**Kick-off: air-cooled spindle motor for CNC routers**

Builders and owners of small CNC routers need a spindle that cuts wood, plastics and aluminium without a water circuit. We want a middle-priced motor that carries the cutter directly. Plan for 5,000 a year.

**It must fit**
- The router's split clamp: 80 mm bore, body to h7, clamp up to 120 mm long. The motor must slide in through the loosened clamp.
- Customers' ER20 collets (ISO 15488), changed by hand with spanners.
- A plain variable-frequency drive: three phases, 220 V, 8 A, up to 400 Hz, constant volts per hertz, no position feedback. Its cable has three phases and earth only, and must unplug at the motor.

**Targets**
- 2.2 kW at a nominal 24,000 rpm. Speed may drop 5% at most from idle to full load.
- Cutting loads at the collet nut: 300 N sideways, and 200 N along the axis in either direction.
- Runout in the collet seat: 0.01 mm at most.
- Continuous full torque from 10,000 rpm up, in a 35 °C room, with the body below 85 °C.
- Length from collet nut to connector: 310 mm at most, without the cable's plug.
- Mass: 5.5 kg at most, for light gantries.
- 1,500 running hours before bearings need changing.
- A 12 mm test finger must not reach any moving part inside the body.
- 0.1 ohm at most from the earth contact to touchable metal.

**Surroundings**
Fine wood dust and aluminium chips, with no coolant jet. The machine has its own hood round the cutter.

**Shop and suppliers**
We have turning, milling, grinding, coil winding, balancing and assembly. Regular suppliers cover castings, forgings, extrusions, pressings, sheet metal, plastics, rubber, heat treatment and coatings.

## Design

**What the cutter and the drive ask**

1. **Torque and speed.** 2,200 W / 2,513 rad/s = 0.88 N m. At 400 Hz only a two-pole field turns at 24,000 rpm; four poles would give 12,000. The drive has no position feedback, so I choose an induction motor over a permanent-magnet one.

2. **Bearing loads.** The nut's face is 64.7 mm ahead of the front bearing pair's centre, and the rear pair is 151.5 mm behind that centre. A 300 N side load gives 300 × 216.2 / 151.5 = 428 N in front and 128 N behind.

**Getting heat out through a body that is clamped**

3. **Air inside the shell, outside the motor.** Outer fins would lose their air under the clamp. Air through the windings would bring dust. So a ribbed aluminium carrier holds the stator, a plain steel shell closes over the ribs, and air runs between them. Twelve ribs between diameters 65 and 75 leave just under 800 mm². An extrusion with closed ducts would save the shell, but it needs a harder die and puts soft aluminium in the clamp.

4. **A fan on the shaft.** The cable has no spare cores for an electric fan. The 44 mm fan should move about 14 l/s, an estimate to be tested. Losses are estimated at 260 W, so the air warms by 260 / (0.014 × 1.2 × 1,005) = 15 K. It leaves past the nose and blows chips away.

5. **Shell and carrier.** The shell is stainless 304, 80 outside and 75 inside. The carrier is 6063-T6, its rib tips 0.04 tight in the shell. They support it over 142 mm, more than the longest clamp. The stator is 0.07 tight in the carrier. Aluminium outgrows steel there by 60 × 11e-6 = 0.00066 mm/K, so the drawn fit lasts for about 100 K of common warming.

**Power from a 60 mm stator**

6. **Core.** The stator is 60 across, 30 in the bore and 82 long, with twelve slots. Full torque needs 0.88 / (2π × 0.0147² × 0.082) = 7.9 kPa of shear at the rotor, modest for air cooling. Sheets are 0.35 mm M270-35A, since 0.5 mm would double the eddy loss at 400 Hz.

7. **Winding.** There are 26 conductors a slot, each of four 0.6 mm wires: 8 / 1.13 = 7.1 A/mm². Aramid liners and wedges stand 3 mm out of the stack.

8. **Cage.** Sixteen 3 mm copper bars are brazed into copper end rings. Slip is estimated at 3.7%. Aluminium has about 1.65 times the resistance, so the same cage would slip about 6% and miss the 5% limit.

**Holding the cutter still at 24,000 rpm**

9. **Front bearings.** One angular contact bearing at each end, loaded only by a spring, is cheaper. But 200 N of push would overcome a 90 N spring. A matched back-to-back pair of 7005 takes thrust both ways and locates the shaft.

10. **Rear bearings.** Two 7002 in tandem slide in their housing under a wave spring. It gives 90 N after 1.8 mm of travel, or 50 N/mm, so 0.2 mm of shaft growth changes the preload by only 10 N.

11. **Steel housings.** Both are C45. An aluminium front seat would open by 47 × 11e-6 × 50 = 0.026 mm over 50 K, against 0.004 mm of drawn play.

12. **Shaft.** It is 42CrMo4, with the ER20 taper cut in it. It is most stressed at the 17.4 mm undercut under the rotor core's front end, where the side load gives 128 N × 114 mm / 517 mm³ = 28 MPa. Even tripled for the notch, that is 84 MPa, against about 300 MPa that 42CrMo4 stands in rotating bending. Stiffness and fits set the sizes, not strength. Taper and flats are induction hardened. Flats 21 apart take the second spanner.

13. **Threads that tighten.** The shaft turns anticlockwise seen from the tool, so cutting drag tightens the right-hand collet nut. The fan clamps the rear inner rings, and its left-hand thread tightens at each start. Ramping down pulls the other way, so locking compound holds it.

**Dust, fingers and wires**

14. **Front seal.** A rubbing seal would heat and wear at this speed. The locknut's steps run in the retainer's with gaps of 0.2 mm between faces and 0.3 mm a side.

15. **Rear end.** The connector sits on the rear face, inside the 80 mm outline, so the motor passes the clamp. The cover's grille has 5.5 mm slots. A moulded air guide shrouds the fan, and its tube carries the leads past the blades.

**Making 5,000 a year**

- Carrier: extruded, sawn, turned, drilled and tapped. Its rib roots are rounded to 1 mm.
- Shell: turned from tube and honed. Its outside is ground on the frame, because h7 allows only 0.03 mm and the shrink fits move it.
- Cores: stamped and interlocked. Liners and wedges: die-cut and folded.
- Cage: bars sawn, end rings turned and drilled, then brazed.
- Shaft: turned, milled, hardened and ground. Journals and taper are ground on one axis with the rotor on.
- Housings: turned and milled, with seat, spigot and flange ground true to one axis, so their shoulders have undercuts.
- Retainer, locknut, balance ring, bearing cover: turned.
- Fan and fan cover: die-cast A380 with draft, then machined.
- Air guide: injection moulded in PBT-GF30 V0.
- Bought: bearings, wave spring, collet, nut, connector, grommet, screws, washer and wire.

**Order of assembly**

1. Line, wind, wedge, tape and varnish the stator. Shrink the shell on the carrier, then the stator into it. Grind the outside and finish the registers.
2. Braze the cage and lock its bars with resin. Shrink core and balance ring on the shaft, grind and balance.
3. Fit the front bearings, front housing, retainer and locknut. Slide this unit in from the front and fit four screws.
4. Fit earth lug, grommet and leads to the rear housing and screw it on. Add bearings, spring and bearing cover.
5. Screw on the fan. Trim the balance with screws in the locknut's and fan's holes.
6. Screw the guide into the cover, draw the leads through and fit the cover. Solder the connector outside, then screw it down.
7. Run in, then fit collet and nut.

**Check against the brief**

| Target | Verdict |
|---|---|
| 80 h7, clamp up to 120 long, slides through | met: 142 mm supported |
| ER20, hand spanners | met: 8° taper with 20 mm mouth, M25 x 1.5 nut, flats 30 on the nut and 21 on the shaft |
| Drive and unplugging cable | three phases, earth and connector met; 8 A to be tested: 2,460 W in at 3,048 VA needs a power factor of 0.81 |
| 2.2 kW, speed drop 5% | to be tested; estimate 3.7% |
| 300 N and 200 N | shaft met: 84 MPa at the notch against about 300; whole spindle to be tested |
| Runout 0.01 | to be tested |
| Full torque from 10,000 rpm, body below 85 °C | to be tested; carrier estimated 40 K over the room at full speed. At 10,000 rpm the fan gives only about 5.8 l/s, so the heat there must be worked out before release, and fan or ducts enlarged if the body passes 85 °C |
| Length 310 | met: 277 mm |
| Mass 5.5 kg | met: 4.7 kg calculated |
| 1,500 hours | to be tested |
| Test finger, 12 mm | met: 5.5 mm slots behind, 5.3 mm air gap in front |
| Fine dust and chips | to be tested: clogging of the ducts, and dust at the labyrinth and the 0.3 mm gap round the fan's hub |
| Earth 0.1 ohm | to be tested |
| Middle price | not costed |

**Trade-offs I accept**

- Airflow falls with speed, so long cuts below 10,000 rpm may overheat the motor. That hazard stays open until the thermal cut-out described below is built in and has passed its test.
- Four contacts leave none for a temperature sensor.
- The aluminium registers open by about 0.026 mm over 40 K round the steel spigots. Screw friction then holds the housings: at about 3 kN a screw, 4 × 3,000 × 0.15 = 1,800 N against 428 N.
- The labyrinth is meant for dust, not a liquid jet.
- Bearings must be replaced as matched pairs.

**A hot winding that the drive can't see**

Only the drive's overload trip protects the winding, and it senses current, not lost air. Before release the winding needs a thermal cut-out that opens the star point, stays open until the power is switched off, and has stopped a loaded motor with its grille blocked. This need is missed, and the model doesn't have the cut-out.

Three things have to be worked out:

- Its opening temperature, from the winding's heat at full torque and 10,000 rpm.
- A type that breaks 8 A from the drive and fits round the rear housing's hub, in a ring 10 mm wide and 9.5 mm deep behind the end turns.
- How it stays open. A bimetal held by a small heater across its contacts may close again at low speed: at 10,000 rpm the drive gives only 220 × 10,000 / 24,000 = 92 V between phases.

design.py (build123d, millimetres) builds the pieces and their assembly, and ends with product, the parts list, where each made piece names the folder of its shop programs. Its other words: bodies: what moves as one, the first standing still; joins: how the copies of a body hold; joints: a tree, each at 0 in the pose drawn; after: joints that move first; holds_by: the pair that keeps a setting, or hand, or load; flexible: thin and springy; stops: copies that meet at the end of a range; order: each copy with the way it comes from, and how far; show: about six seconds of the product at work; stands: false if it is held, hung or bolted down; mounted: what a wall, door or bench holds; comes_out: pulls right out; along: threaded on before the wire is fixed; part_of: the larger machine; in_place: wound, tied or threaded where it sits; yearly: how many are made in a year; spec: the ratings, loads, sizes and flows of such a product; harnesses: wires and cables with their ends, holds and runs, cut to length; tolerances: datums, sizes and fits that matter, by piece. Part 1 of 2:

FILE: design.py
"""Air-cooled router spindle motor: 80 x 195, 2.2 kW, 220 V, 8 A, 400 Hz, 24,000 rpm, ER20.

Every piece has the spindle's axis as its z, with +z toward the tool.
"""
from math import cos, dist, radians, sin, tan

from build123d import *


# Fits, on the diameter
SHRINK, CORE_SHRINK, JOURNAL_FIT = 0.04, 0.025, 0.002  # tight
STATOR_SHRINK = 0.07  # still tight when the aluminium carrier is hot
SEAT_PLAY, SLIDE_PLAY, REGISTER_PLAY, SLIP = 0.004, 0.01, 0.01, 0.05
SHAFT_BAND, SEAT_BAND, RIB_BAND = [-0.006, 0], [-0.003, 0.004], [-0.02, 0]  # under and over the drawn size
EDGE, SMALL_EDGE, LEAD_IN = 0.5, 0.3, 2
UNDERCUT, UNDERCUT_W, UNDERCUT_R, REGISTER_RELIEF = 0.6, 2, 0.5, 1.1  # at ground and seating shoulders
LABYRINTH, RUNNING_GAP = 0.2, 0.3  # between faces, and a side between diameters
CLEAR = {3: 3.4, 4: 4.5}
PITCH = {3: 0.5, 4: 0.7}

# Shell, for an 80 mm spindle clamp
BODY_D, BODY_L = 80, 195
SHELL_L, SHELL_BORE, SHELL_MOUTH = 172, 75, 76.5
MOUTH_FRONT = 8

# Carrier: twelve ribs, of which four take screws
RIBS, RIB_W, RIB_ROOT = 12, 3.5, 1
SCREW_R, SCREW_ANGLES = 34, (0, 90, 180, 270)
CARRIER_L, CARRIER_TUBE, SCREW_RIB_W, CARRIER_TAP = 149, 65, 8, 11
STOP_D, STOP_L, STOP_RELIEF = 76.2, 3, 3  # the ribs' rear ends seat on the shell's step
FRONT_REGISTER, REAR_REGISTER, REGISTER_L, CARRIER_NECK = 59, 61, 9, 58.5

# Bearings, ISO 15: bore, inner ring's shoulder, outer ring's shoulder, outside, width, corner
B7005 = FRONT_BORE, FRONT_INNER, FRONT_OUTER, FRONT_D, FRONT_W, FRONT_CORNER = 25, 31, 41, 47, 12, 0.6
B7002 = REAR_BORE, REAR_INNER, REAR_OUTER, REAR_D, REAR_W, REAR_CORNER = 15, 20, 27, 32, 9, 0.3
SEAL_RECESS, BALL_SHARE, RING_GAP = 0.3, 0.28, 0.05  # a ball is this share of outside less bore
FRONT_SET, REAR_SET = 2 * FRONT_W, 2 * REAR_W
FRONT_JOURNAL, REAR_JOURNAL = FRONT_BORE + JOURNAL_FIT, REAR_BORE + JOURNAL_FIT

# Front housing
NOSE_D, NOSE_L, ROOT_D, ROOT_H = 58.5, 15.5, 60, 1
FLANGE_D, FLANGE_T, LOBE_D, LOBE_W, LOBE_ROOT = 66, 9, 74.8, 10, 3.5
SINK_D, SINK_DEPTH = 7.5, 4.5
SPIGOT_L, SHOULDER_T = 8.5, 2.5
NOSE_Z = FLANGE_T + NOSE_L
SEAT_Z = SHOULDER_T - SPIGOT_L

# Retainer, M52 x 1, and locknut, M25 x 1.5
RETAINER_D, RETAINER_PITCH, NOTCHES, NOTCH_W, NOTCH_DEPTH, NOTCH_R = 52, 1, 2, 3, 1.5, 24
RETAINER_L = NOSE_Z - SEAT_Z - FRONT_SET
RETAINER_RELIEF, HUB_D, STEP_D, STEP_Z = 2, 37, 42, 4.5  # stepped labyrinth
DISC_D, DISC_FACE_D, DISC_CONE, LOCKNUT_L = 47, 37, 2, 11
TRIM_HOLES, TRIM_R, TRIM_TAP = 12, 15.5, 5
LAND = 0.5  # raised face that touches one bearing ring only

# Stator: two poles, 26 conductors a slot, in star
STATOR_D, STATOR_BORE, STACK_L, SLOTS, TOOTH_W = 60, 30, 82, 12, 2.8
SLOT_TOP, SLOT_FLOOR, SLOT_CORNER, SLOT_MOUTH = 15.7, 24.4, 1.5, 2
LINER_T, CUFF, WEDGE_T, WEDGE_L, WEDGE_R = 0.2, 3, 0.25, 3, 0.6  # the wedge's legs lap the liner
HEAD_IN, HEAD_OUT, HEAD_L, HEAD_ROUND = 34, 57, 17, 3  # end turns, 42% copper
WRAP_T, HEAD_GAP = 0.3, 3  # tape round the end turns, and air to the housings
STACK_DEPTH = SPIGOT_L + HEAD_GAP + HEAD_L + CUFF  # behind the carrier's front face

# Rotor, with a copper cage: under 4% slip at 2.2 kW
AIR_GAP, ROTOR_BORE, BARS, BAR_D, BAR_HOLE, BAR_R, BAR_SLIT = 0.3, 18, 16, 3, 3.05, 12.3, 1
ROTOR_D, CORE_BORE = STATOR_BORE - 2 * AIR_GAP, ROTOR_BORE + SHRINK - CORE_SHRINK
END_RING_D, END_RING_BORE, END_RING_L, CAGE_GAP, BALANCE_D, BALANCE_L = 29.2, 20, 7, 0.5, 28, 7
BAR_ANGLES = [i * 360 / BARS for i in range(BARS)]

# Collet, nose and nut: ER20, ISO 15488; 4.4 of the nut's travel closes the collet by 1
ER_MOUTH, ER_TAPER, ER_SEAT, ER_THREAD, ER_PITCH = 20, 8, 30, 25, 1.5
ER_BORE, ER_DEPTH = 14, 42
COLLET_L, COLLET_FACE, COLLET_BORE = 31.5, 15.5, 6
COLLET_HEAD, GROOVE_W, GROOVE_D, GAUGE = 4.8, 2.8, 17.4, 11.2
SLITS, SLIT_W = 8, 0.5
SAW_D, SAW_OFFSET, FRONT_SLIT_END, REAR_SLIT_END = 40, 18, -13, -16.7  # the saw's centre where each slit ends
NUT_D, NUT_L, NUT_FLATS, NUT_HEX_L, NUT_FACE, NUT_MOUTH, NUT_CHAMFER = 34, 21, 30, 9, 25, 16, 30
SEAT_D, CHAMBER_D, LIP_Z, LIP_T, LIP_D, LIP_OFFSET = 20.6, 23.4, -5.3, 1.2, 20.8, 1.1
NUT_TURN = 42

# Rear housing, preload and bearing cover
REAR_FLANGE_D, REAR_HUB_D, REAR_SPIGOT_L = 63, 40, 6
WAVE_D, WAVE_BORE, WAVE_T, WAVES, WAVE_FREE, WAVE_L = 31.7, 25.3, 0.4, 3, 3.8, 2  # 90 N
CAP_D, CAP_T, CAP_SCREW_R, CAP_ANGLES, CAP_TAP = 45, 2, 19.5, (45, 135, 225, 315), 7
LEAD_R, LEAD_ANGLE, BUSH_D, BUSH_BORE, BUSH_COLLAR, BUSH_COLLAR_T = 26.5, 230, 6, 4, 7.5, 1
EARTH_R, EARTH_ANGLE, EARTH_TAP, LUG_T, WASHER_T = 25, 160, 6.5, 0.8, 0.5  # on the inner face

# Fan, M14 x 1 left hand
FAN_D, FAN_T, FAN_GAP, FAN_BOSS_L, FAN_PILOT_L, FAN_THREAD, FAN_PITCH = 44, 2.5, 2.5, 6, 5, 14, 1
BLADES, BLADE_T, BLADE_H, BLADE_R, FAN_TRIM_R = 9, 2, 8, 13, 15
FAN_CORE, DRAFT, CAST_R, ROOT_R = 13, 1.5, 1.5, 0.6

# Air guide
GUIDE_T, GUIDE_GAP, GUIDE_INSET, EYE_D, EYE_ROUND = 1.5, 1, 0.8, 32, 1
TUBE_R, TUBE_D, TUBE_BORE, TUBE_GAP, TUBE_DRAFT = 27, 7, 5, 0.3, 0.5
GUIDE_SCREW_R, GUIDE_TAP = 30, 7.5

# Fan cover and socket
COVER_L, COVER_DRAFT, COVER_ROUND = BODY_L - SHELL_L, 1, 1.5
COVER_T, COVER_MOUTH, COVER_PLAY, COVER_LEAD, SEAM = 3, 73.6, 0.1, 0.8, 0.4
PILLAR_ANGLES, PILLAR_D, PILLAR_LOBE_W, CORE_PIN_D, CORE_PIN_L = (30, 150, 210, 330), 8, 8, 4.2, 12
INLET_D, INLET_T, VENTS, VENT_W, VENT_PITCH = 46, 2, 6, 5.5, 7.4
INLET_Y = (INLET_D - EYE_D) / 2
SOCKET_R, SOCKET_HOLE, SOCKET_SPAN, BOSS_D, PAD_H, PAD_RIM = 26.5, 15.5, 27, 7, 5, 0.8
SOCKET_D, SOCKET_L, SOCKET_FLANGE, SOCKET_T, SOCKET_TAIL, CUP_L, PIN_R = 18, 14, 20, 2, 4, 4, 3.5

# Stations along the axis, from the shell's front rim
CARRIER_AT = -MOUTH_FRONT
COLLAR_AT = CARRIER_AT + SEAT_Z
RETAINER_AT = COLLAR_AT + FRONT_SET
STACK_AT = CARRIER_AT - STACK_DEPTH - STACK_L
HEAD_AT = STACK_AT - CUFF - HEAD_L
REAR_SET_AT = HEAD_AT - HEAD_GAP
WAVE_AT = REAR_SET_AT - REAR_SET - WAVE_L
REAR_AT = CARRIER_AT - CARRIER_L
STOP_AT = REAR_AT + STOP_L
REAR_FACE_AT = REAR_AT - FLANGE_T
FAN_AT = REAR_FACE_AT - CAP_T - FAN_GAP
GUIDE_AT = FAN_AT - FAN_T - BLADE_H - GUIDE_GAP - GUIDE_T
SOCKET_AT = -BODY_L - PAD_H
REAR_HUB_L, CAP_SPIGOT, FAN_HUB_L = REAR_SET_AT - REAR_AT, WAVE_AT - REAR_FACE_AT, REAR_SET_AT - REAR_SET - FAN_AT
COVER_DEPTH, INLET_L, TUBE_L = BODY_L + REAR_FACE_AT, BODY_L + GUIDE_AT, REAR_FACE_AT - TUBE_GAP - GUIDE_AT

# Shaft, from the face of its collar; its threads are drawn plain
TIP_Z, NOSE_THREAD_L, NECK_D, FLATS, FLAT_Z, FLAT_L, FLAT_TURN = 65.5, 17.5, 23, 21, 41, 10, -30
LOCK_Z, LOCK_L, RELIEF_D, COLLAR_D, COLLAR_L = 34, 8, 22.8, 30, 3
CORE_STOP_D, WAIST_D, FAN_RELIEF_D, CENTRE_L = 19.5, 17.8, 12.6, 4
CORE_Z = STACK_AT + STACK_L - COLLAR_AT
COLLAR_Z = CORE_Z + END_RING_L + CAGE_GAP
WAIST_Z = STACK_AT - END_RING_L - BALANCE_L - COLLAR_AT
REAR_Z = REAR_SET_AT - COLLAR_AT
FAN_Z = REAR_Z - REAR_SET - FAN_PILOT_L
END_Z = FAN_AT - FAN_BOSS_L - COLLAR_AT
UNDERCUTS = (FRONT_BORE, 0), (ROTOR_BORE, CORE_Z - UNDERCUT_W), (REAR_BORE, REAR_Z - UNDERCUT_W)
TAPER_L = (ER_MOUTH - ER_BORE) / 2 / tan(radians(ER_TAPER))
NUT_AT = COLLAR_AT + TIP_Z + GAUGE

UP = (Align.CENTER, Align.CENTER, Align.MIN)
DOWN = (Align.CENTER, Align.CENTER, Align.MAX)
OUTWARD = (Align.MIN, Align.CENTER)


def polar(r, angle):
    return r * cos(radians(angle)), r * sin(radians(angle))


def rise(length, angle):
    """What a diameter grows by over a length, at this angle a side."""
    return 2 * length * tan(radians(angle))


def chamfered(rows):
    """(radius, z) corners from (diameter, z) rows; a third number chamfers that corner."""
    points, corners = [(row[0] / 2, row[1]) for row in rows], []
    for i, (row, p) in enumerate(zip(rows, points)):
        if len(row) == 2:
            corners.append(p)
            continue
        for q in (points[i - 1], points[(i + 1) % len(points)]):
            corners.append(tuple(a + (b - a) * row[2] / dist(p, q) for a, b in zip(p, q)))
    return corners


def half_section(*rows):
    """The section of a turned piece, ready to revolve."""
    with BuildSketch(Plane.XZ) as sketch:
        Polygon(*chamfered(rows), align=None)
    return sketch.sketch


def drill_depth(size, depth):
    """The full-diameter depth of the core hole under a thread of this depth."""
    return depth + 2.5 * PITCH[size]


def tapped(size, depth):
    """Cuts a blind tapped hole, with its core hole and drill point, at the current places."""
    core, floor = size - PITCH[size], -drill_depth(size, depth)
    with BuildPart(mode=Mode.PRIVATE) as hole:
        revolve(half_section((0, 0), (size, 0), (size, -depth), (core, -depth), (core, floor), (0, floor - 0.3 * core)))
    add(hole.part, mode=Mode.SUBTRACT)


def star(root_d, tip_d, arms, radius):
    """A disc with (angle, width) arms out to tip_d, filleted at their roots."""
    with BuildSketch() as sketch:
        for angle, width in arms:
            Rectangle(tip_d, width, rotation=angle, align=OUTWARD)
        Circle(tip_d / 2, mode=Mode.INTERSECT)
        Circle(root_d / 2)
        fillet([v for v in sketch.vertices() if abs(Vector(v).length - root_d / 2) < 0.01], radius)
    return sketch.sketch


def slot_half_width(x, inset=0):
    half = radians(180 / SLOTS)
    return x * tan(half) - (TOOTH_W / 2 + inset) / cos(half)


def slot_room(top, inset=0):
    """A stator slot between parallel-sided teeth, from x = top to its floor."""
    floor = SLOT_FLOOR - inset
    a, b = slot_half_width(top, inset), slot_half_width(floor, inset)
    with BuildSketch() as sketch:
        Polygon((top, -a), (floor, -b), (floor, b), (top, a), align=None)
        fillet(sketch.vertices().group_by(Axis.X)[-1], SLOT_CORNER - inset)
    return sketch.sketch


def make_shell():
    with BuildPart() as shell:
        revolve(half_section(
            (SHELL_MOUTH, 0), (BODY_D, 0, EDGE), (BODY_D, -SHELL_L, EDGE / 2), (SHELL_MOUTH, -SHELL_L, SMALL_EDGE),
            (SHELL_MOUTH, STOP_AT), (SHELL_BORE, STOP_AT, EDGE / 2), (SHELL_BORE, -MOUTH_FRONT), (SHELL_MOUTH, -MOUTH_FRONT)))
    return shell.part


def carrier_outline(tip_d):
    angles = range(0, 360, 360 // RIBS)
    return star(CARRIER_TUBE, tip_d, [(a, SCREW_RIB_W if a in SCREW_ANGLES else RIB_W) for a in angles], RIB_ROOT)


def make_carrier():
    """The stator seats on its neck, and a register at each end centres a housing; the air ducts lie between its ribs."""
    tips, stop, seat, register = SHELL_BORE + SHRINK, STOP_L - CARRIER_L, -STACK_DEPTH, REGISTER_L - CARRIER_L
    with BuildPart() as carrier:
        extrude(carrier_outline(STOP_D), -CARRIER_L)
        revolve(half_section(
            (tips - 2 * SMALL_EDGE, 0), (tips, -LEAD_IN / 2), (tips, stop + STOP_RELIEF), (tips - UNDERCUT, stop + STOP_RELIEF), (tips - UNDERCUT, stop),
            (BODY_D, stop), (BODY_D, 0)), mode=Mode.SUBTRACT)
        revolve(half_section(
            (0, 0), (FRONT_REGISTER + 2 * EDGE, 0), (FRONT_REGISTER, -EDGE), (FRONT_REGISTER, -REGISTER_L), (CARRIER_NECK, -REGISTER_L - LEAD_IN),
            (CARRIER_NECK, seat), (STATOR_D + UNDERCUT, seat), (STATOR_D + UNDERCUT, seat - UNDERCUT_W), (STATOR_D, seat - UNDERCUT_W),
            (STATOR_D, register + LEAD_IN), (REAR_REGISTER, register), (REAR_REGISTER, EDGE - CARRIER_L),
            (REAR_REGISTER + 2 * EDGE, -CARRIER_L), (0, -CARRIER_L)), mode=Mode.SUBTRACT)
        for face in (Plane.XY, Plane.YX.offset(CARRIER_L)):
            with Locations(face), Locations(*[polar(SCREW_R, a) for a in SCREW_ANGLES]):
                tapped(4, CARRIER_TAP)
    return carrier.part


def make_stator_core(stock=0):
    with BuildPart() as core:
        with BuildSketch():
            Circle((STATOR_D + STATOR_SHRINK + stock) / 2)
            Circle((STATOR_BORE - stock) / 2, mode=Mode.SUBTRACT)
            with PolarLocations(0, SLOTS):
                add(slot_room(SLOT_TOP), mode=Mode.SUBTRACT)
                Rectangle(SLOT_TOP, SLOT_MOUTH, align=OUTWARD, mode=Mode.SUBTRACT)
        extrude(amount=STACK_L)
    return core.part


def wedge_room(inset=0):
    """The part of a lined slot that lies under the tooth tips."""
    top, end = SLOT_TOP + inset, SLOT_TOP + WEDGE_L
    a, b = slot_half_width(top, LINER_T + inset), slot_half_width(end, LINER_T + inset)
    with BuildSketch() as sketch:
        Polygon((top, -a), (end, -b), (end, b), (top, a), align=None)
        fillet(sketch.vertices().group_by(Axis.X)[0], WEDGE_R - inset)
    return sketch.sketch


def make_slot_liner():
    with BuildPart() as liner:
        with BuildSketch(Plane.XY.offset(-CUFF)):
            add(slot_room(SLOT_TOP))
            add(slot_room(SLOT_TOP, LINER_T), mode=Mode.SUBTRACT)
        extrude(amount=STACK_L + 2 * CUFF)
    return liner.part


def make_slot_wedge():
    with BuildPart() as wedge:
        with BuildSketch(Plane.XY.offset(-CUFF)):
            add(wedge_room())
            add(wedge_room(WEDGE_T), mode=Mode.SUBTRACT)
        extrude(amount=STACK_L + 2 * CUFF)
    return wedge.part


def make_winding():
    # Three phases with their separators, lacing and star point, drawn as the room that they fill
    with BuildPart() as winding:
        with BuildSketch(Plane.XZ) as head:
            with Locations((HEAD_IN / 2, STACK_L + CUFF)):
                Rectangle((HEAD_OUT - HEAD_IN) / 2, HEAD_L, align=Align.MIN)
            fillet(head.vertices().group_by(Axis.Y)[-1], HEAD_ROUND)
        revolve()
        mirror(about=Plane.XY.offset(STACK_L / 2))
        with BuildSketch(Plane.XY.offset(-CUFF)):
            with PolarLocations(0, SLOTS):
                add(slot_room(SLOT_TOP + WEDGE_L, LINER_T))
                add(wedge_room(WEDGE_T))
        extrude(amount=STACK_L + 2 * CUFF)
    return winding.part


def make_head_wrap():
    return make_ring(HEAD_OUT, HEAD_OUT + 2 * WRAP_T, CUFF + HEAD_L)


def make_rotor_core(stock=0):
    with BuildPart() as core:
        with BuildSketch():
            Circle((ROTOR_D + stock) / 2)
            Circle((CORE_BORE - stock) / 2, mode=Mode.SUBTRACT)
            with PolarLocations(BAR_R, BARS):
                Circle(BAR_HOLE / 2, mode=Mode.SUBTRACT)
                Rectangle(BAR_HOLE, BAR_SLIT, align=OUTWARD, mode=Mode.SUBTRACT)
        extrude(amount=STACK_L)
    return core.part


def make_rotor_bar():
    with BuildPart() as bar:
        Cylinder(BAR_D / 2, STACK_L + 2 * END_RING_L)
    return bar.part


def make_end_ring():
    with BuildPart() as ring:
        Cylinder(END_RING_D / 2, END_RING_L, align=UP)
        Hole(END_RING_BORE / 2)
        with PolarLocations(BAR_R, BARS):
            Hole(BAR_HOLE / 2)
    return ring.part


def make_balance_ring():
    with BuildPart() as ring:
        revolve(half_section((ROTOR_BORE, 0, EDGE / 2), (BALANCE_D, 0, EDGE), (BALANCE_D, BALANCE_L, EDGE), (ROTOR_BORE, BALANCE_L, EDGE / 2)))
    return ring.part


def make_shaft():
    seat, thread, lead = ROTOR_BORE + SHRINK, TIP_Z - NOSE_THREAD_L, (ER_THREAD - NECK_D) / 2
    with BuildPart() as shaft:
        revolve(half_section(
            (0, TIP_Z), (ER_THREAD, TIP_Z, lead), (ER_THREAD, thread + lead), (NECK_D, thread),
            (NECK_D, LOCK_Z), (ER_THREAD, LOCK_Z - lead), (ER_THREAD, LOCK_Z - LOCK_L),
            (RELIEF_D, LOCK_Z - LOCK_L), (RELIEF_D, FRONT_SET - 1), (FRONT_JOURNAL, FRONT_SET - 1, EDGE),
            (FRONT_JOURNAL, 0), (COLLAR_D, 0, EDGE), (COLLAR_D, -COLLAR_L), (BALANCE_D, -COLLAR_L - lead), (BALANCE_D, COLLAR_Z, EDGE),
            (CORE_STOP_D, COLLAR_Z), (CORE_STOP_D, CORE_Z), (seat, CORE_Z), (seat, WAIST_Z), (WAIST_D, WAIST_Z - LEAD_IN),
            (WAIST_D, REAR_Z), (REAR_JOURNAL, REAR_Z), (REAR_JOURNAL, FAN_Z + 1, EDGE), (FAN_RELIEF_D, FAN_Z + 1), (FAN_RELIEF_D, FAN_Z - 1),
            (FAN_THREAD, FAN_Z - 1), (FAN_THREAD, END_Z, 0.7), (rise(CENTRE_L, 30), END_Z), (0, END_Z + CENTRE_L)))
        with BuildSketch(Plane.XZ):
            with Locations(*[((d - UNDERCUT) / 2, z) for d, z in UNDERCUTS]):
                RectangleRounded(UNDERCUT_W, UNDERCUT_W, UNDERCUT_R, align=Align.MIN)
        revolve(mode=Mode.SUBTRACT)
        floor = TIP_Z - ER_DEPTH
        revolve(half_section((0, TIP_Z), (ER_MOUTH, TIP_Z), (ER_BORE, TIP_Z - TAPER_L), (ER_BORE, floor), (0, floor - 0.3 * ER_BORE)), mode=Mode.SUBTRACT)
        with Locations((0, 0, FLAT_Z)), PolarLocations(FLATS / 2, 2):
            Box(NECK_D, NECK_D, FLAT_L, align=(Align.MIN, Align.CENTER, Align.CENTER), mode=Mode.SUBTRACT)
    return shaft.part


FRONT_LOBES = [(a, LOBE_W) for a in SCREW_ANGLES]
REAR_LOBES = FRONT_LOBES + [(a, PILLAR_LOBE_W) for a in PILLAR_ANGLES]
RELIEF_Z = SEAT_Z + FRONT_SET - 0.3


def make_front_housing():
    spigot, bore, relief = FRONT_REGISTER - REGISTER_PLAY, FRONT_D + SEAT_PLAY, RETAINER_D + 0.3
    with BuildPart() as housing:
        extrude(star(FLANGE_D, LOBE_D, FRONT_LOBES, LOBE_ROOT), FLANGE_T)
        revolve(half_section(
            (0, NOSE_Z), (NOSE_D, NOSE_Z, EDGE), (NOSE_D, FLANGE_T + ROOT_H), (ROOT_D, FLANGE_T + ROOT_H, SMALL_EDGE), (ROOT_D, 0),
            (spigot - UNDERCUT, 0), (spigot - UNDERCUT, -REGISTER_RELIEF), (spigot, -REGISTER_RELIEF), (spigot, -SPIGOT_L, EDGE), (0, -SPIGOT_L)))
        revolve(half_section(
            (0, NOSE_Z), (RETAINER_D, NOSE_Z), (RETAINER_D, RELIEF_Z + RETAINER_RELIEF), (relief, RELIEF_Z + RETAINER_RELIEF), (relief, RELIEF_Z),
            (bore, RELIEF_Z, EDGE), (bore, SEAT_Z), (FRONT_OUTER, SEAT_Z), (FRONT_OUTER, -SPIGOT_L), (0, -SPIGOT_L)), mode=Mode.SUBTRACT)
        with Locations((0, 0, SEAT_Z)):
            Cylinder((FRONT_D + UNDERCUT) / 2, UNDERCUT_W, align=UP, mode=Mode.SUBTRACT)
        with Locations(*[(*polar(SCREW_R, a), FLANGE_T) for a in SCREW_ANGLES]):
            CounterBoreHole(CLEAR[4] / 2, SINK_D / 2, SINK_DEPTH)
    return housing.part


def make_retainer():
    """Clamps the front outer rings; its stepped bore is the fixed half of the labyrinth."""
    bore, step, top = HUB_D + 2 * RUNNING_GAP, STEP_D + 2 * RUNNING_GAP, RETAINER_L
    with BuildPart() as retainer:
        revolve(half_section(
            (bore, LAND), (FRONT_OUTER + 1, LAND), (FRONT_OUTER + 1, 0), (FRONT_D - 1, 0), (FRONT_D - 1, LAND), (RETAINER_D, LAND, 0.7),
            (RETAINER_D, top, EDGE), (step, top), (step, STEP_Z - LABYRINTH), (bore, STEP_Z - LABYRINTH)))
        with BuildSketch(Plane.XY.offset(top)):
            with PolarLocations(NOTCH_R + NOTCH_W, NOTCHES):
                SlotCenterToCenter(2 * NOTCH_W, NOTCH_W)
        extrude(amount=-NOTCH_DEPTH, mode=Mode.SUBTRACT)
    return retainer.part


def make_locknut():
    """Clamps the front inner rings, and flings dust off the labyrinth."""
    back = RETAINER_L + LABYRINTH
    with BuildPart() as locknut:
        revolve(half_section(
            (ER_THREAD, 0), (FRONT_INNER, 0), (FRONT_INNER, LAND), (HUB_D, LAND), (HUB_D, STEP_Z), (STEP_D, STEP_Z), (STEP_D, back),
            (DISC_D, back), (DISC_D, LOCKNUT_L - DISC_CONE), (DISC_FACE_D, LOCKNUT_L), (ER_THREAD, LOCKNUT_L)))
        with Locations((0, 0, LOCKNUT_L)), PolarLocations(TRIM_R, TRIM_HOLES):  # for the pin spanner and balancing screws
            tapped(3, TRIM_TAP)
    return locknut.part


def make_ring(bore, outside, length):
    with BuildPart() as ring:
        Cylinder(outside / 2, length, align=UP)
        Hole(bore / 2)
    return ring.part


def make_inner_ring(bore, inner, shoulder, outside, width, corner):
    with BuildPart() as ring:
        revolve(half_section((bore, 0, corner), (inner, 0), (inner, width), (bore, width, corner)))
        with Locations((0, 0, width / 2)):
            Torus((inner + shoulder) / 4, BALL_SHARE * (outside - bore) / 2 + RING_GAP, mode=Mode.SUBTRACT)
    return ring.part


def make_outer_ring(bore, inner, shoulder, outside, width, corner):
    """A bearing's outer ring with its seals, and its balls as the ring that they sweep."""
    lip, back = inner + 2 * RING_GAP, width - SEAL_RECESS
    with BuildPart() as ring:
        revolve(half_section(
            (lip, SEAL_RECESS), (shoulder, SEAL_RECESS), (shoulder, 0), (outside, 0, corner),
            (outside, width, corner), (shoulder, width), (shoulder, back), (lip, back)))
        with Locations((0, 0, width / 2)):
            Torus((inner + shoulder) / 4, BALL_SHARE * (outside - bore) / 2)
    return ring.part


def make_collet():
    groove = -COLLET_HEAD - GROOVE_W
    with BuildPart() as collet:
        revolve(half_section(
            (COLLET_BORE, 0), (COLLET_FACE, 0), (COLLET_FACE + rise(COLLET_HEAD, ER_SEAT), -COLLET_HEAD), (GROOVE_D, -COLLET_HEAD), (GROOVE_D, groove),
            (ER_MOUTH + rise(GAUGE + groove, ER_TAPER), groove), (ER_MOUTH - rise(COLLET_L - GAUGE, ER_TAPER), -COLLET_L), (COLLET_BORE, -COLLET_L)))
        for i in range(2 * SLITS):  # slits from alternate ends
            end, way = (REAR_SLIT_END, -1) if i % 2 else (FRONT_SLIT_END, 1)
            with BuildSketch(Plane.XZ.rotated((0, 0, i * 180 / SLITS))):
                SlotCenterPoint((SAW_OFFSET, end + way * COLLET_L), (SAW_OFFSET, end), SAW_D)
            extrude(amount=SLIT_W / 2, both=True, mode=Mode.SUBTRACT)
    return collet.part


def seat_z(d):
    """Where the nut's 30 degree seat has this diameter."""
    return (COLLET_FACE - d) / rise(1, ER_SEAT)


NUT_SHOULDER_Z = -(NUT_D - NUT_FACE) / 2 * tan(radians(NUT_CHAMFER))


def make_collet_nut():
    lip, relief, flat = LIP_Z - LIP_T, ER_THREAD + 0.3, NUT_FLATS / 2
    with BuildPart() as nut:
        revolve(half_section(
            (NUT_MOUTH, 0), (NUT_FACE, 0), (NUT_D, NUT_SHOULDER_Z), (NUT_D, -NUT_L, EDGE), (ER_THREAD, -NUT_L),
            (ER_THREAD, lip - 2 * ER_PITCH), (relief, lip - 2 * ER_PITCH), (relief, lip), (NUT_MOUTH, lip), (NUT_MOUTH, LIP_Z),
            (CHAMBER_D, LIP_Z), (CHAMBER_D, seat_z(SEAT_D)), (SEAT_D, seat_z(SEAT_D)), (NUT_MOUTH, seat_z(NUT_MOUTH))))
        with Locations((LIP_OFFSET, 0, LIP_Z)):  # off-centre lip that pulls the collet out
            Cylinder(LIP_D / 2, LIP_T, align=DOWN, mode=Mode.SUBTRACT)
        for angle in range(30, 360, 60):  # flats, which run out at 45 degrees
            with BuildSketch(Plane.XZ.rotated((0, 0, angle))):
                Polygon((flat, 0), (flat, -NUT_HEX_L), (flat + 3, -NUT_HEX_L - 3), (flat + 3, 0), align=None)
            extrude(amount=NUT_D / 2, both=True, mode=Mode.SUBTRACT)
    return nut.part


def make_rear_housing():
    """The rear outer rings slide in its bore, pushed forward by the wave spring."""
    spigot, bore = REAR_REGISTER - REGISTER_PLAY, REAR_D + SLIDE_PLAY
    with BuildPart() as housing:
        extrude(star(REAR_FLANGE_D, LOBE_D, REAR_LOBES, LOBE_ROOT), -FLANGE_T)
        revolve(half_section(
            (0, 0), (spigot - UNDERCUT, 0), (spigot - UNDERCUT, REGISTER_RELIEF), (spigot, REGISTER_RELIEF), (spigot, REAR_SPIGOT_L, EDGE),
            (REAR_HUB_D, REAR_SPIGOT_L), (REAR_HUB_D, REAR_HUB_L, 2), (0, REAR_HUB_L)))
        revolve(half_section(
            (0, REAR_HUB_L), (bore + 2 * EDGE, REAR_HUB_L), (bore, REAR_HUB_L - EDGE),
            (bore, SMALL_EDGE - FLANGE_T), (bore + 2 * SMALL_EDGE, -FLANGE_T), (0, -FLANGE_T)), mode=Mode.SUBTRACT)
        for r, angles, d in ((SCREW_R, PILLAR_ANGLES, 4), (LEAD_R, [LEAD_ANGLE], BUSH_D)):
            with Locations(*[polar(r, a) for a in angles]):
                Hole(d / 2)
        with Locations(*[Pos(*polar(SCREW_R, a), -FLANGE_T) * Rot(180, 0, 0) for a in SCREW_ANGLES]):
            CounterBoreHole(CLEAR[4] / 2, SINK_D / 2, SINK_DEPTH)
        with Locations(*[Pos(*polar(CAP_SCREW_R, a), -FLANGE_T) * Rot(180, 0, 0) for a in CAP_ANGLES]):
            tapped(3, CAP_TAP)
        with Locations((*polar(EARTH_R, EARTH_ANGLE), REAR_SPIGOT_L)):
            tapped(4, EARTH_TAP)
    return housing.part


def make_wave_spring():
    """As fitted, pressed down from WAVE_FREE."""
    swing = (WAVE_L - WAVE_T) / 2
    with BuildLine() as rims:
        for d in (WAVE_BORE, WAVE_D):
            Spline(*[(*polar(d / 2, a), swing * (1 + cos(radians(WAVES * a)))) for a in range(0, 360, 10)], periodic=True)
    with BuildPart() as spring:
        add(Solid.extrude(Face.make_surface_from_curves(*rims.edges()), (0, 0, WAVE_T)))
    return spring.part


def make_bearing_cover():
    with BuildPart() as cover:
        Cylinder(CAP_D / 2, CAP_T, align=DOWN)
        Cylinder((REAR_D - SLIP) / 2, CAP_SPIGOT, align=UP)
        Hole(REAR_INNER / 2 + RUNNING_GAP)
        with Locations(*[polar(CAP_SCREW_R, a) for a in CAP_ANGLES]):
            Hole(CLEAR[3] / 2)
    return cover.part


FAN_TRIM_HOLES = [polar(FAN_TRIM_R, (i + 0.5) * 360 / BLADES) for i in range(BLADES)]


def make_fan(stock=0):
    """Radial blades on a back plate. Its hub is centred on the rear journal and clamps the inner rings. As cast, hub and plate have stock."""
    hub, top = REAR_INNER + 2 * stock, FAN_HUB_L + stock
    with BuildPart() as fan:
        with BuildSketch(Plane.XY.offset(-FAN_T)):
            Circle(REAR_INNER / 2)
        extrude(amount=FAN_T - FAN_BOSS_L, taper=DRAFT)
        with BuildSketch(Plane.XY.offset(-FAN_T)):
            with PolarLocations(BLADE_R, BLADES):
                RectangleRounded(FAN_D / 2 - BLADE_R - 0.8, BLADE_T, BLADE_T / 3, align=OUTWARD)
        extrude(amount=-BLADE_H, taper=DRAFT)
        with Locations((0, 0, stock)):
            Cone((FAN_D - rise(FAN_T, DRAFT)) / 2, (FAN_D + rise(stock, DRAFT)) / 2, FAN_T + stock, align=DOWN)
        fillet([e for e in fan.edges().filter_by_position(Axis.Z, -FAN_T, -FAN_T) if e.length < 2 * FAN_D], ROOT_R)
        if stock:
            Cone((hub + rise(top, DRAFT)) / 2, hub / 2, top, align=UP)
            fillet(fan.edges(Select.LAST).filter_by(GeomType.CIRCLE).sort_by(Axis.Z)[0], ROOT_R)
            with Locations((0, 0, top)):
                Cone((FAN_CORE - rise(top + FAN_BOSS_L, 3)) / 2, FAN_CORE / 2, top + FAN_BOSS_L, align=DOWN, mode=Mode.SUBTRACT)
        else:
            Cylinder(hub / 2, top, align=UP)
            with Locations((0, 0, top)):
                CounterBoreHole(FAN_THREAD / 2, (REAR_JOURNAL + SLIDE_PLAY) / 2, FAN_PILOT_L)
            with Locations(*FAN_TRIM_HOLES):  # for the pin spanner and balancing screws
                Hole(3 / 2)
    return fan.part


GUIDE_SCREWS = [(side * GUIDE_SCREW_R, 0) for side in (-1, 1)]
SOCKET_SCREWS = [(side * SOCKET_SPAN / 2, -SOCKET_R) for side in (-1, 1)]
PILLARS = [polar(SCREW_R, a) for a in PILLAR_ANGLES]


def cover_room():
    """The fan cover's mouth, round its pillars."""
    with BuildSketch() as room:
        Circle(COVER_MOUTH / 2)
        for angle in PILLAR_ANGLES:
            SlotCenterPoint(polar(BODY_D / 2, angle), polar(SCREW_R, angle), PILLAR_D, mode=Mode.SUBTRACT)
        fillet([v for v in room.vertices() if Vector(v).length > COVER_MOUTH / 2 - 0.01 and abs(v.Y) > 1], CAST_R)
    return room.sketch


def socket_flange(rim=0):
    with BuildSketch() as flange:
        Circle(SOCKET_FLANGE / 2 + rim)
        SlotCenterToCenter(SOCKET_SPAN, BOSS_D + 2 * rim)
        fillet([v for v in flange.vertices() if abs(Vector(v).length - SOCKET_FLANGE / 2 - rim) < 0.01], CAST_R)
    return flange.sketch


def make_air_guide():
    """Shrouds the fan and shuts the terminal room; its tube takes the leads past the blades."""
    lean = rise(TUBE_L, TUBE_DRAFT)
    with BuildPart() as guide:
        with BuildSketch():
            add(cover_room())
            offset(amount=-GUIDE_INSET)
        extrude(amount=GUIDE_T)
        Hole(EYE_D / 2)
        fillet(guide.edges(Select.LAST).filter_by(GeomType.CIRCLE).sort_by(Axis.Z)[0], EYE_ROUND)
        with Locations(polar(TUBE_R, LEAD_ANGLE)):
            Cone((TUBE_D + lean) / 2, TUBE_D / 2, TUBE_L, align=UP)
            Cone((TUBE_BORE + lean) / 2, TUBE_BORE / 2, TUBE_L, align=UP, mode=Mode.SUBTRACT)
        fillet([e for e in guide.edges().filter_by_position(Axis.Z, 0, GUIDE_T) if e.is_closed and e.radius < TUBE_D], ROOT_R)
        with Locations(*GUIDE_SCREWS):
            Hole(CLEAR[3] / 2)
    return guide.part


def make_fan_cover(stock=0):
    """Stands on its rear face; the pillars seat on the rear housing's lobes. A wall round the grille parts the air from the terminal room.
    As cast, the spigot has stock and draft, and the screw holes are cored from both ends."""
    seam, depth = COVER_L - SEAM + stock, COVER_DEPTH + stock
    spigot, lean = SHELL_MOUTH - COVER_PLAY + 2 * stock, rise(INLET_L - COVER_T, DRAFT)
    with BuildPart() as cover:
        Cone((BODY_D - rise(seam - stock, COVER_DRAFT)) / 2, (BODY_D + rise(stock, COVER_DRAFT)) / 2, seam, align=UP)
        fillet(cover.edges().sort_by(Axis.Z)[0], COVER_ROUND)
        if stock:
            revolve(half_section((0, seam), (spigot + stock, seam), (spigot, depth), (0, depth)))
        else:
            revolve(half_section((0, seam), (spigot, seam), (spigot, depth - COVER_LEAD), (spigot - rise(COVER_LEAD, 30), depth), (0, depth)))
        room = Pos(0, 0, COVER_DEPTH) * cover_room()
        extrude(room, COVER_T - COVER_DEPTH, taper=DRAFT, mode=Mode.SUBTRACT)
        if stock:
            extrude(room, stock, mode=Mode.SUBTRACT)
        with Locations((0, INLET_Y, COVER_T)):
            Cone(INLET_D / 2 + INLET_T, (INLET_D - lean) / 2 + INLET_T, INLET_L - COVER_T, align=UP)
            Cone(INLET_D / 2, (INLET_D + lean) / 2, INLET_L - COVER_T, align=UP, mode=Mode.SUBTRACT)
        with Locations(*[(*xy, COVER_T) for xy in GUIDE_SCREWS]):
            Cone(BOSS_D / 2, (BOSS_D - lean) / 2, INLET_L - COVER_T, align=UP)
        fillet(cover.edges().filter_by_position(Axis.Z, COVER_T, COVER_T), ROOT_R)
        extrude(Pos(0, -SOCKET_R) * socket_flange(PAD_RIM), -PAD_H, taper=3)
        fillet(cover.edges(Select.LAST).filter_by_position(Axis.Z, 0, 0), ROOT_R)
        with Locations((0, -SOCKET_R, -PAD_H)):
            Cone(SOCKET_HOLE / 2, (SOCKET_HOLE + rise(PAD_H + COVER_T, 3)) / 2, PAD_H + COVER_T + ROOT_R, align=UP, mode=Mode.SUBTRACT)
        with BuildSketch(Plane.XY.offset(COVER_T)):
            for i in range(VENTS):
                y = (i - (VENTS - 1) / 2) * VENT_PITCH
                with Locations((0, INLET_Y + y)):
                    SlotOverall(2 * ((INLET_D / 2 - ROOT_R - VENT_W / 2 - 0.2) ** 2 - y ** 2) ** 0.5 + VENT_W, VENT_W)
        extrude(amount=-COVER_T, taper=3, mode=Mode.SUBTRACT)
        if stock:
            with Locations(Plane.XY, Plane((0, 0, depth), z_dir=(0, 0, -1), x_dir=(1, 0, 0))), Locations(*PILLARS):
                Cone(CORE_PIN_D / 2, (CORE_PIN_D - rise(CORE_PIN_L, 2)) / 2, CORE_PIN_L, align=UP, mode=Mode.SUBTRACT)
        else:
            with Locations(*PILLARS):
                Hole(CLEAR[4] / 2)
            with Locations(*SOCKET_SCREWS):
                Hole(3 / 2)
            with Locations(*[(*xy, INLET_L) for xy in GUIDE_SCREWS]):
                tapped(3, GUIDE_TAP)
    return cover.part


PINS = {pin: polar(PIN_R, angle) for pin, angle in (("1", 135), ("2", 225), ("3", 315), ("4", 45))}


def make_socket():
    """Size 16 circular flange socket, four pins, M18 x 1 coupling for the plug; its solder cups point to +z."""
    with BuildPart() as socket:
        with BuildSketch():
            add(socket_flange())
            with GridLocations(SOCKET_SPAN, 0, 2, 1):
                Circle(CLEAR[3] / 2, mode=Mode.SUBTRACT)
        extrude(amount=-SOCKET_T)
        Cylinder(SOCKET_D / 2, SOCKET_L, align=DOWN)
        Cylinder((SOCKET_HOLE - EDGE) / 2, SOCKET_TAIL, align=UP)
        with Locations((0, 0, -SOCKET_L)):
            Cylinder(SOCKET_D / 2 - 1.5, SOCKET_L - 2 * SOCKET_T, align=UP, mode=Mode.SUBTRACT)
        with Locations(*[(*p, 2 - SOCKET_L) for p in PINS.values()]):
            Cylinder(1, SOCKET_L - 2 + SOCKET_TAIL + CUP_L, align=UP)
    return socket.part


def make_lead_bush():
    with BuildPart() as bush:
        Cylinder(BUSH_COLLAR / 2, BUSH_COLLAR_T, align=UP)
        Cylinder(BUSH_D / 2 + 0.2, FLANGE_T + REAR_SPIGOT_L, align=DOWN)
        Hole(BUSH_BORE / 2)
    return bush.part


def make_screw(size, length, head_d, head_h, key, button=False):
    with BuildPart() as screw:
        Cylinder(head_d / 2, head_h, align=UP)
        fillet(screw.edges().sort_by(Axis.Z)[-1], 0.85 * head_h if button else size / 10)
        Cylinder(size / 2, length, align=DOWN)
        with BuildSketch(Plane.XY.offset(head_h)):
            RegularPolygon(key / 2, 6, major_radius=False)
        extrude(amount=-0.55 * head_h, mode=Mode.SUBTRACT)
    return screw.part


SPINDLE = Pos(0, 0, BODY_D / 2) * Rot(90, 0, 0)
FLIP = Rot(180, 0, 0)


def at(station, xy=(0, 0), turn=0):
    return SPINDLE * Pos(*xy, station) * Rot(0, 0, turn)


def point(station, xy=(0, 0)):
    return list(at(station, xy).position)

if __name__ == "__main__":
    liner, wedge, wrap = make_slot_liner(), make_slot_wedge(), make_head_wrap()
    rotor_bar, end_ring = make_rotor_bar(), make_end_ring()
    front_inner, front_outer, rear_inner, rear_outer = make_inner_ring(*B7005), make_outer_ring(*B7005), make_inner_ring(*B7002), make_outer_ring(*B7002)
    housing_screw, small_screw = make_screw(4, 12, 7, 4, 3), make_screw(3, 8, 5.7, 1.65, 2, button=True)
    cover_screw = make_screw(4, 35, 7.6, 2.2, 2.5, button=True)
    front_set, rear_set = (COLLAR_AT, RETAINER_AT - FRONT_W), (REAR_SET_AT - REAR_W, REAR_SET_AT - REAR_SET)
    slot_angles = range(0, 360, 360 // SLOTS)
    assembly = Compound(children=[
        at(0) * make_shell(),  # Shell-1
        at(CARRIER_AT) * make_carrier(),  # Carrier-1
        at(STACK_AT) * make_stator_core(),  # Stator core-1
        *[at(STACK_AT, turn=a) * liner for a in slot_angles],  # Slot liner
        *[at(STACK_AT, turn=a) * wedge for a in slot_angles],  # Slot wedge
        at(STACK_AT) * make_winding(),  # Winding-1
        *[at(z) * wrap for z in (STACK_AT + STACK_L, HEAD_AT)],  # Head wrap
        at(COLLAR_AT, turn=FLAT_TURN) * make_shaft(),  # Shaft-1
        at(STACK_AT) * make_rotor_core(),  # Rotor core-1
        *[at(STACK_AT + STACK_L / 2, polar(BAR_R, a)) * rotor_bar for a in BAR_ANGLES],  # Rotor bar
        *[at(z) * end_ring for z in (STACK_AT + STACK_L, STACK_AT - END_RING_L)],  # End ring
        at(STACK_AT - END_RING_L - BALANCE_L) * make_balance_ring(),  # Balance ring-1
        at(CARRIER_AT) * make_front_housing(),  # Front housing-1
        *[at(z) * front_inner for z in front_set],  # Front bearing inner
        *[at(z) * front_outer for z in front_set],  # Front bearing outer
        at(RETAINER_AT) * make_retainer(),  # Retainer-1
        at(RETAINER_AT) * make_locknut(),  # Locknut-1
        at(NUT_AT, turn=NUT_TURN) * make_collet(),  # Collet-1
        at(NUT_AT, turn=NUT_TURN) * make_collet_nut(),  # Collet nut-1
        *[at(CARRIER_AT + FLANGE_T - SINK_DEPTH, polar(SCREW_R, a)) * housing_screw for a in SCREW_ANGLES],  # Housing screw
        at(REAR_AT) * make_rear_housing(),  # Rear housing-1
        *[at(REAR_FACE_AT + SINK_DEPTH, polar(SCREW_R, a)) * FLIP * housing_screw for a in SCREW_ANGLES],  # Housing screw
        *[at(z) * rear_inner for z in rear_set],  # Rear bearing inner
        *[at(z) * rear_outer for z in rear_set],  # Rear bearing outer
        at(WAVE_AT) * make_wave_spring(),  # Wave spring-1
        at(REAR_FACE_AT) * make_bearing_cover(),  # Bearing cover-1
        *[at(REAR_FACE_AT - CAP_T, polar(CAP_SCREW_R, a)) * FLIP * small_screw for a in CAP_ANGLES],  # Bearing cover screw
        at(FAN_AT) * make_fan(),  # Fan-1
        at(REAR_AT + REAR_SPIGOT_L, polar(LEAD_R, LEAD_ANGLE)) * make_lead_bush(),  # Lead bush-1
        at(REAR_AT + REAR_SPIGOT_L + LUG_T, polar(EARTH_R, EARTH_ANGLE)) * make_ring(4.3, 8, WASHER_T),  # Earth washer-1
        at(REAR_AT + REAR_SPIGOT_L + LUG_T + WASHER_T, polar(EARTH_R, EARTH_ANGLE)) * make_screw(4, 6, 7, 4, 3),  # Earth screw-1
        at(-BODY_L) * make_fan_cover(),  # Fan cover-1
        at(GUIDE_AT) * make_air_guide(),  # Air guide-1
        *[at(GUIDE_AT + GUIDE_T, xy) * small_screw for xy in GUIDE_SCREWS],  # Guide screw
        *[at(-BODY_L, xy) * FLIP * cover_screw for xy in PILLARS],  # Cover screw
        at(SOCKET_AT, (0, -SOCKET_R)) * make_socket(),  # Socket-1
        *[at(SOCKET_AT - SOCKET_T, xy) * FLIP * small_screw for xy in SOCKET_SCREWS],  # Socket screw
    ])


def copies(name, count):
    return [f"{name}-{i + 1}" for i in range(count)]


def thread(male, d, pitch, start, end, xy=(0, 0)):
    return {"male": male, "d": d, "pitch": pitch, "from": [*xy, start], "to": [*xy, end]}


def band(d, z, size):
    return {"at": [d / 2, 0, z], "size": size}


def way(angle):
    x, z = polar(1, angle)
    return [x, 0, z]


FRONT, REAR = [0, -1, 0], [0, 1, 0]
CUPS_AT, SLACK_AT = SOCKET_AT + SOCKET_TAIL + CUP_L, (GUIDE_AT + COVER_T - BODY_L) / 2
BEARING_7005 = {"bought": "angular contact ball bearing 7005 C P4 2RZ, 25x47x12, greased, matched back to back, light preload", "material": "bearing steel 100Cr6", "finish": "steel"}
BEARING_7002 = {"bought": "angular contact ball bearing 7002 AC P4 2RZ, 15x32x9, greased, matched in tandem", "material": "bearing steel 100Cr6", "finish": "steel"}

product = {
    "name": "Air-cooled router spindle motor, 80 mm, 2.2 kW",
    "yearly": 5000,
    "pieces": {
        "Shell": {"folder": "shell", "material": "stainless steel 304", "finish": "stainless steel"},
        "Carrier": {"folder": "carrier", "material": "aluminium 6063-T6", "finish": "aluminium"},
        "Stator core": {"folder": "stator_core", "material": "electrical steel M270-35A", "finish": "steel"},
        "Slot liner": {"folder": "slot_liner", "material": "aramid paper", "finish": "#d8c8a0 plastic", "flexible": True},
        "Slot wedge": {"folder": "slot_wedge", "material": "aramid paper", "finish": "#d8c8a0 plastic", "flexible": True},
        "Winding": {"folder": "winding", "material": "copper winding", "finish": "copper"},
        "Head wrap": {"folder": "head_wrap", "material": "insulation winding", "finish": "#d8c8a0 plastic"},
        "Shaft": {"folder": "shaft", "material": "alloy steel 42CrMo4", "finish": "steel", "threads": [
            thread(True, ER_THREAD, ER_PITCH, TIP_Z, TIP_Z - NOSE_THREAD_L), thread(True, ER_THREAD, ER_PITCH, LOCK_Z, LOCK_Z - LOCK_L),
            thread(True, FAN_THREAD, FAN_PITCH, END_Z, FAN_Z - 1)]},  # the fan's thread is left-handed, here and in the fan
        "Rotor core": {"folder": "rotor_core", "material": "electrical steel M270-35A", "finish": "steel"},
        "Rotor bar": {"folder": "rotor_bar", "material": "copper ETP", "finish": "copper"},
        "End ring": {"folder": "end_ring", "material": "copper ETP", "finish": "copper"},
        "Balance ring": {"folder": "balance_ring", "material": "alloy steel 42CrMo4", "finish": "steel"},
        "Front housing": {"folder": "front_housing", "material": "steel C45", "finish": "steel", "threads": [
            thread(False, RETAINER_D, RETAINER_PITCH, NOSE_Z, RELIEF_Z + RETAINER_RELIEF)]},
        "Retainer": {"folder": "retainer", "material": "steel C45", "finish": "blackened steel", "threads": [
            thread(True, RETAINER_D, RETAINER_PITCH, LAND, RETAINER_L)]},
        "Locknut": {"folder": "locknut", "material": "steel C45", "finish": "blackened steel", "threads": [
            thread(False, ER_THREAD, ER_PITCH, 0, LOCKNUT_L)]},
        "Rear housing": {"folder": "rear_housing", "material": "steel C45", "finish": "steel"},
        "Bearing cover": {"folder": "bearing_cover", "material": "aluminium 6061-T6", "finish": "aluminium"},
        "Fan": {"folder": "fan", "material": "aluminium A380", "finish": "aluminium", "threads": [
            thread(False, FAN_THREAD, FAN_PITCH, FAN_HUB_L - FAN_PILOT_L, -FAN_BOSS_L)]},
        "Air guide": {"folder": "air_guide", "material": "PBT-GF30 V0", "finish": "black plastic"},
        "Fan cover": {"folder": "fan_cover", "material": "aluminium A380", "finish": "black paint"},
        "Front bearing inner": BEARING_7005, "Front bearing outer": BEARING_7005,
        "Rear bearing inner": BEARING_7002, "Rear bearing outer": BEARING_7002,
        "Wave spring": {"bought": f"wave spring washer for a {REAR_D} mm bearing bore, {WAVE_D} x {WAVE_BORE} x {WAVE_T}, free height {WAVE_FREE}, 90 N at {WAVE_L}",
                        "material": "spring steel", "finish": "steel", "flexible": True},
        "Collet": {"bought": "ER20 collet, ISO 15488 form B, 6 mm", "material": "spring steel", "finish": "steel"},
        "Collet nut": {"bought": "ER20 collet nut, type A, M25 x 1.5, balanced for 24,000 rpm", "material": "alloy steel 42CrMo4", "finish": "blackened steel", "threads": [
            thread(False, ER_THREAD, ER_PITCH, -NUT_L, LIP_Z - LIP_T - 2 * ER_PITCH)]},
        "Housing screw": {"bought": "ISO4762 M4x12", "finish": "blackened steel"},
        "Bearing cover screw": {"bought": "ISO7380 M3x8"},
        "Socket screw": {"bought": "ISO7380 M3x8"},
        "Guide screw": {"bought": "ISO7380 M3x8"},
        "Cover screw": {"bought": "ISO7380 M4x35", "finish": "blackened steel"},
        "Earth screw": {"bought": "ISO4762 M4x6"},
        "Earth washer": {"bought": "serrated lock washer DIN 6798 A 4.3", "material": "spring steel", "finish": "zinc steel"},  # lies on the ring lug
        "Lead bush": {"bought": "silicone sleeve grommet, 6 mm hole, 4 bore, 15 long", "material": "silicone", "finish": "black rubber"},
        "Socket": {"bought": "circular flange socket, size 16, 4 pins, 400 V 10 A", "material": "zinc", "finish": "chrome", "grams": 18},
    },
    "bodies": {
        "frame": ["Carrier-1"],  # the rear outer rings float on the wave spring
        "rotor": ["Shaft-1", "Rotor core-1", *copies("Rotor bar", BARS), *copies("End ring", 2), "Balance ring-1",
                  *copies("Front bearing inner", 2), *copies("Rear bearing inner", 2), "Locknut-1", "Fan-1"],
        "nut": ["Collet nut-1", "Collet-1"],  # once it sits in the taper, the collet stops turning with the nut
    },
    "joins": [
        # Shell, stator and rotor core are shrunk on or in hot, each to its shoulder; all threads but those of the collet nut
        # and the earth screw are set with locking compound
        ["Carrier-1", "Shell-1", "press"], ["Stator core-1", "Carrier-1", "press"], ["Lead bush-1", "Rear housing-1", "press"],
        *[[c, other, "glue"] for c in copies("Slot liner", SLOTS) + copies("Slot wedge", SLOTS) for other in ("Stator core-1", "Winding-1")],  # impregnating varnish
        *[[c, "Winding-1", "glue"] for c in copies("Head wrap", 2)],
        *[[c, ring, "solder"] for c in copies("Rotor bar", BARS) for ring in copies("End ring", 2)],  # silver brazed by induction, a whole ring at a time
        *[[c, "Rotor core-1", "glue"] for c in copies("Rotor bar", BARS)],  # class H resin, drawn in under vacuum after the braze
        ["Collet-1", "Collet nut-1", "snap"],
        *[[c, "Shaft-1", "press"] for c in ["Rotor core-1", "Balance ring-1", *copies("Front bearing inner", 2), *copies("Rear bearing inner", 2)]],
    ],
    "joints": [
        {"name": "spin", "type": "hinge", "on": "frame", "moves": "rotor", "at": point(0), "axis": FRONT},
        # 0 grips a 6 mm shank; on a 5 mm shank the collet springs shut and the nut goes on to -1060
        {"name": "nut", "type": "screw", "on": "rotor", "moves": "nut", "at": point(NUT_AT), "axis": FRONT, "pitch": ER_PITCH,
         "range": [0, 2700], "comes_out": True, "holds_by": ["Collet nut-1", "Shaft-1"]},
    ],
    "stops": [{"joint": "nut", "at": 0, "between": ["Collet-1", "Shaft-1"]}],
    "order": [
        {"group": "stator", "steps": [
            {"put": ["Stator core-1"]},
            {"put": copies("Slot liner", SLOTS), "from": FRONT, "travel": 90},
            {"put": ["Winding-1"], "in_place": "wound"},
            {"put": copies("Slot wedge", SLOTS), "from": FRONT, "travel": 110},
            {"put": copies("Head wrap", 2), "in_place": "wound"}]},
        {"group": "rotor", "steps": [
            {"put": ["Rotor core-1"]},
            {"put": copies("Rotor bar", BARS), "from": FRONT, "travel": 95},
            {"put": ["End ring-1"], "from": FRONT, "travel": 15},
            {"put": ["End ring-2"], "from": REAR, "travel": 15}]},
        {"group": "shaft", "steps": [
            {"put": ["Shaft-1"]},
            {"put": ["@rotor"], "from": REAR, "travel": 160},
            {"put": ["Balance ring-1"], "from": REAR, "travel": 70},  # journals, taper and core are then ground on one axis, and the whole is balanced
            {"put": ["Front bearing inner-1", "Front bearing outer-1"], "from": FRONT, "travel": 75},
            {"put": ["Front bearing inner-2", "Front bearing outer-2"], "from": FRONT, "travel": 60},
            {"put": ["Front housing-1"], "from": REAR, "travel": 200},
            {"put": ["Retainer-1"], "from": FRONT, "travel": 50},
            {"put": ["Locknut-1"], "from": FRONT, "travel": 50}]},
        {"group": "rear housing", "steps": [
            {"put": ["Rear housing-1"]},
            {"put": ["Lead bush-1"], "from": FRONT, "travel": 35},
            {"put": ["Earth washer-1"], "from": FRONT, "travel": 20},
            {"put": ["Earth screw-1"], "from": FRONT, "travel": 25}]},
        {"group": "cover", "steps": [
            {"put": ["Fan cover-1"]},
            {"put": ["Air guide-1"], "from": FRONT, "travel": 25},
            {"put": copies("Guide screw", 2), "from": FRONT, "travel": 30}]},
        {"group": "chuck", "steps": [
            {"put": ["Collet nut-1"]},
            {"put": ["Collet-1"], "from": REAR, "travel": 25}]},  # hooked on the lip at a tilt and clicked in
        {"put": ["Carrier-1"]},
        {"put": ["Shell-1"], "from": FRONT, "travel": 175},
        {"put": ["@stator"], "from": REAR, "travel": 160},  # the shell's outside and the carrier's registers are then finished
        {"put": ["@shaft"], "from": FRONT, "travel": 185},
        {"put": copies("Housing screw", 4), "from": FRONT, "travel": 80},
        {"put": ["@rear housing"], "from": REAR, "travel": 50},
        {"put": copies("Housing screw", 8)[4:], "from": REAR, "travel": 35},
        {"put": ["Rear bearing inner-1", "Rear bearing outer-1"], "from": REAR, "travel": 40},
        {"put": ["Rear bearing inner-2", "Rear bearing outer-2"], "from": REAR, "travel": 30},
        {"put": ["Wave spring-1"], "from": REAR, "travel": 20},
        {"put": ["Bearing cover-1"], "from": REAR, "travel": 20},
        {"put": copies("Bearing cover screw", 4), "from": REAR, "travel": 25},
        {"put": ["Fan-1"], "from": REAR, "travel": 20},  # the balance is then trimmed in locknut and fan
        {"put": ["@cover"], "from": REAR, "travel": 25},  # the leads are drawn through the guide's tube and the socket's hole
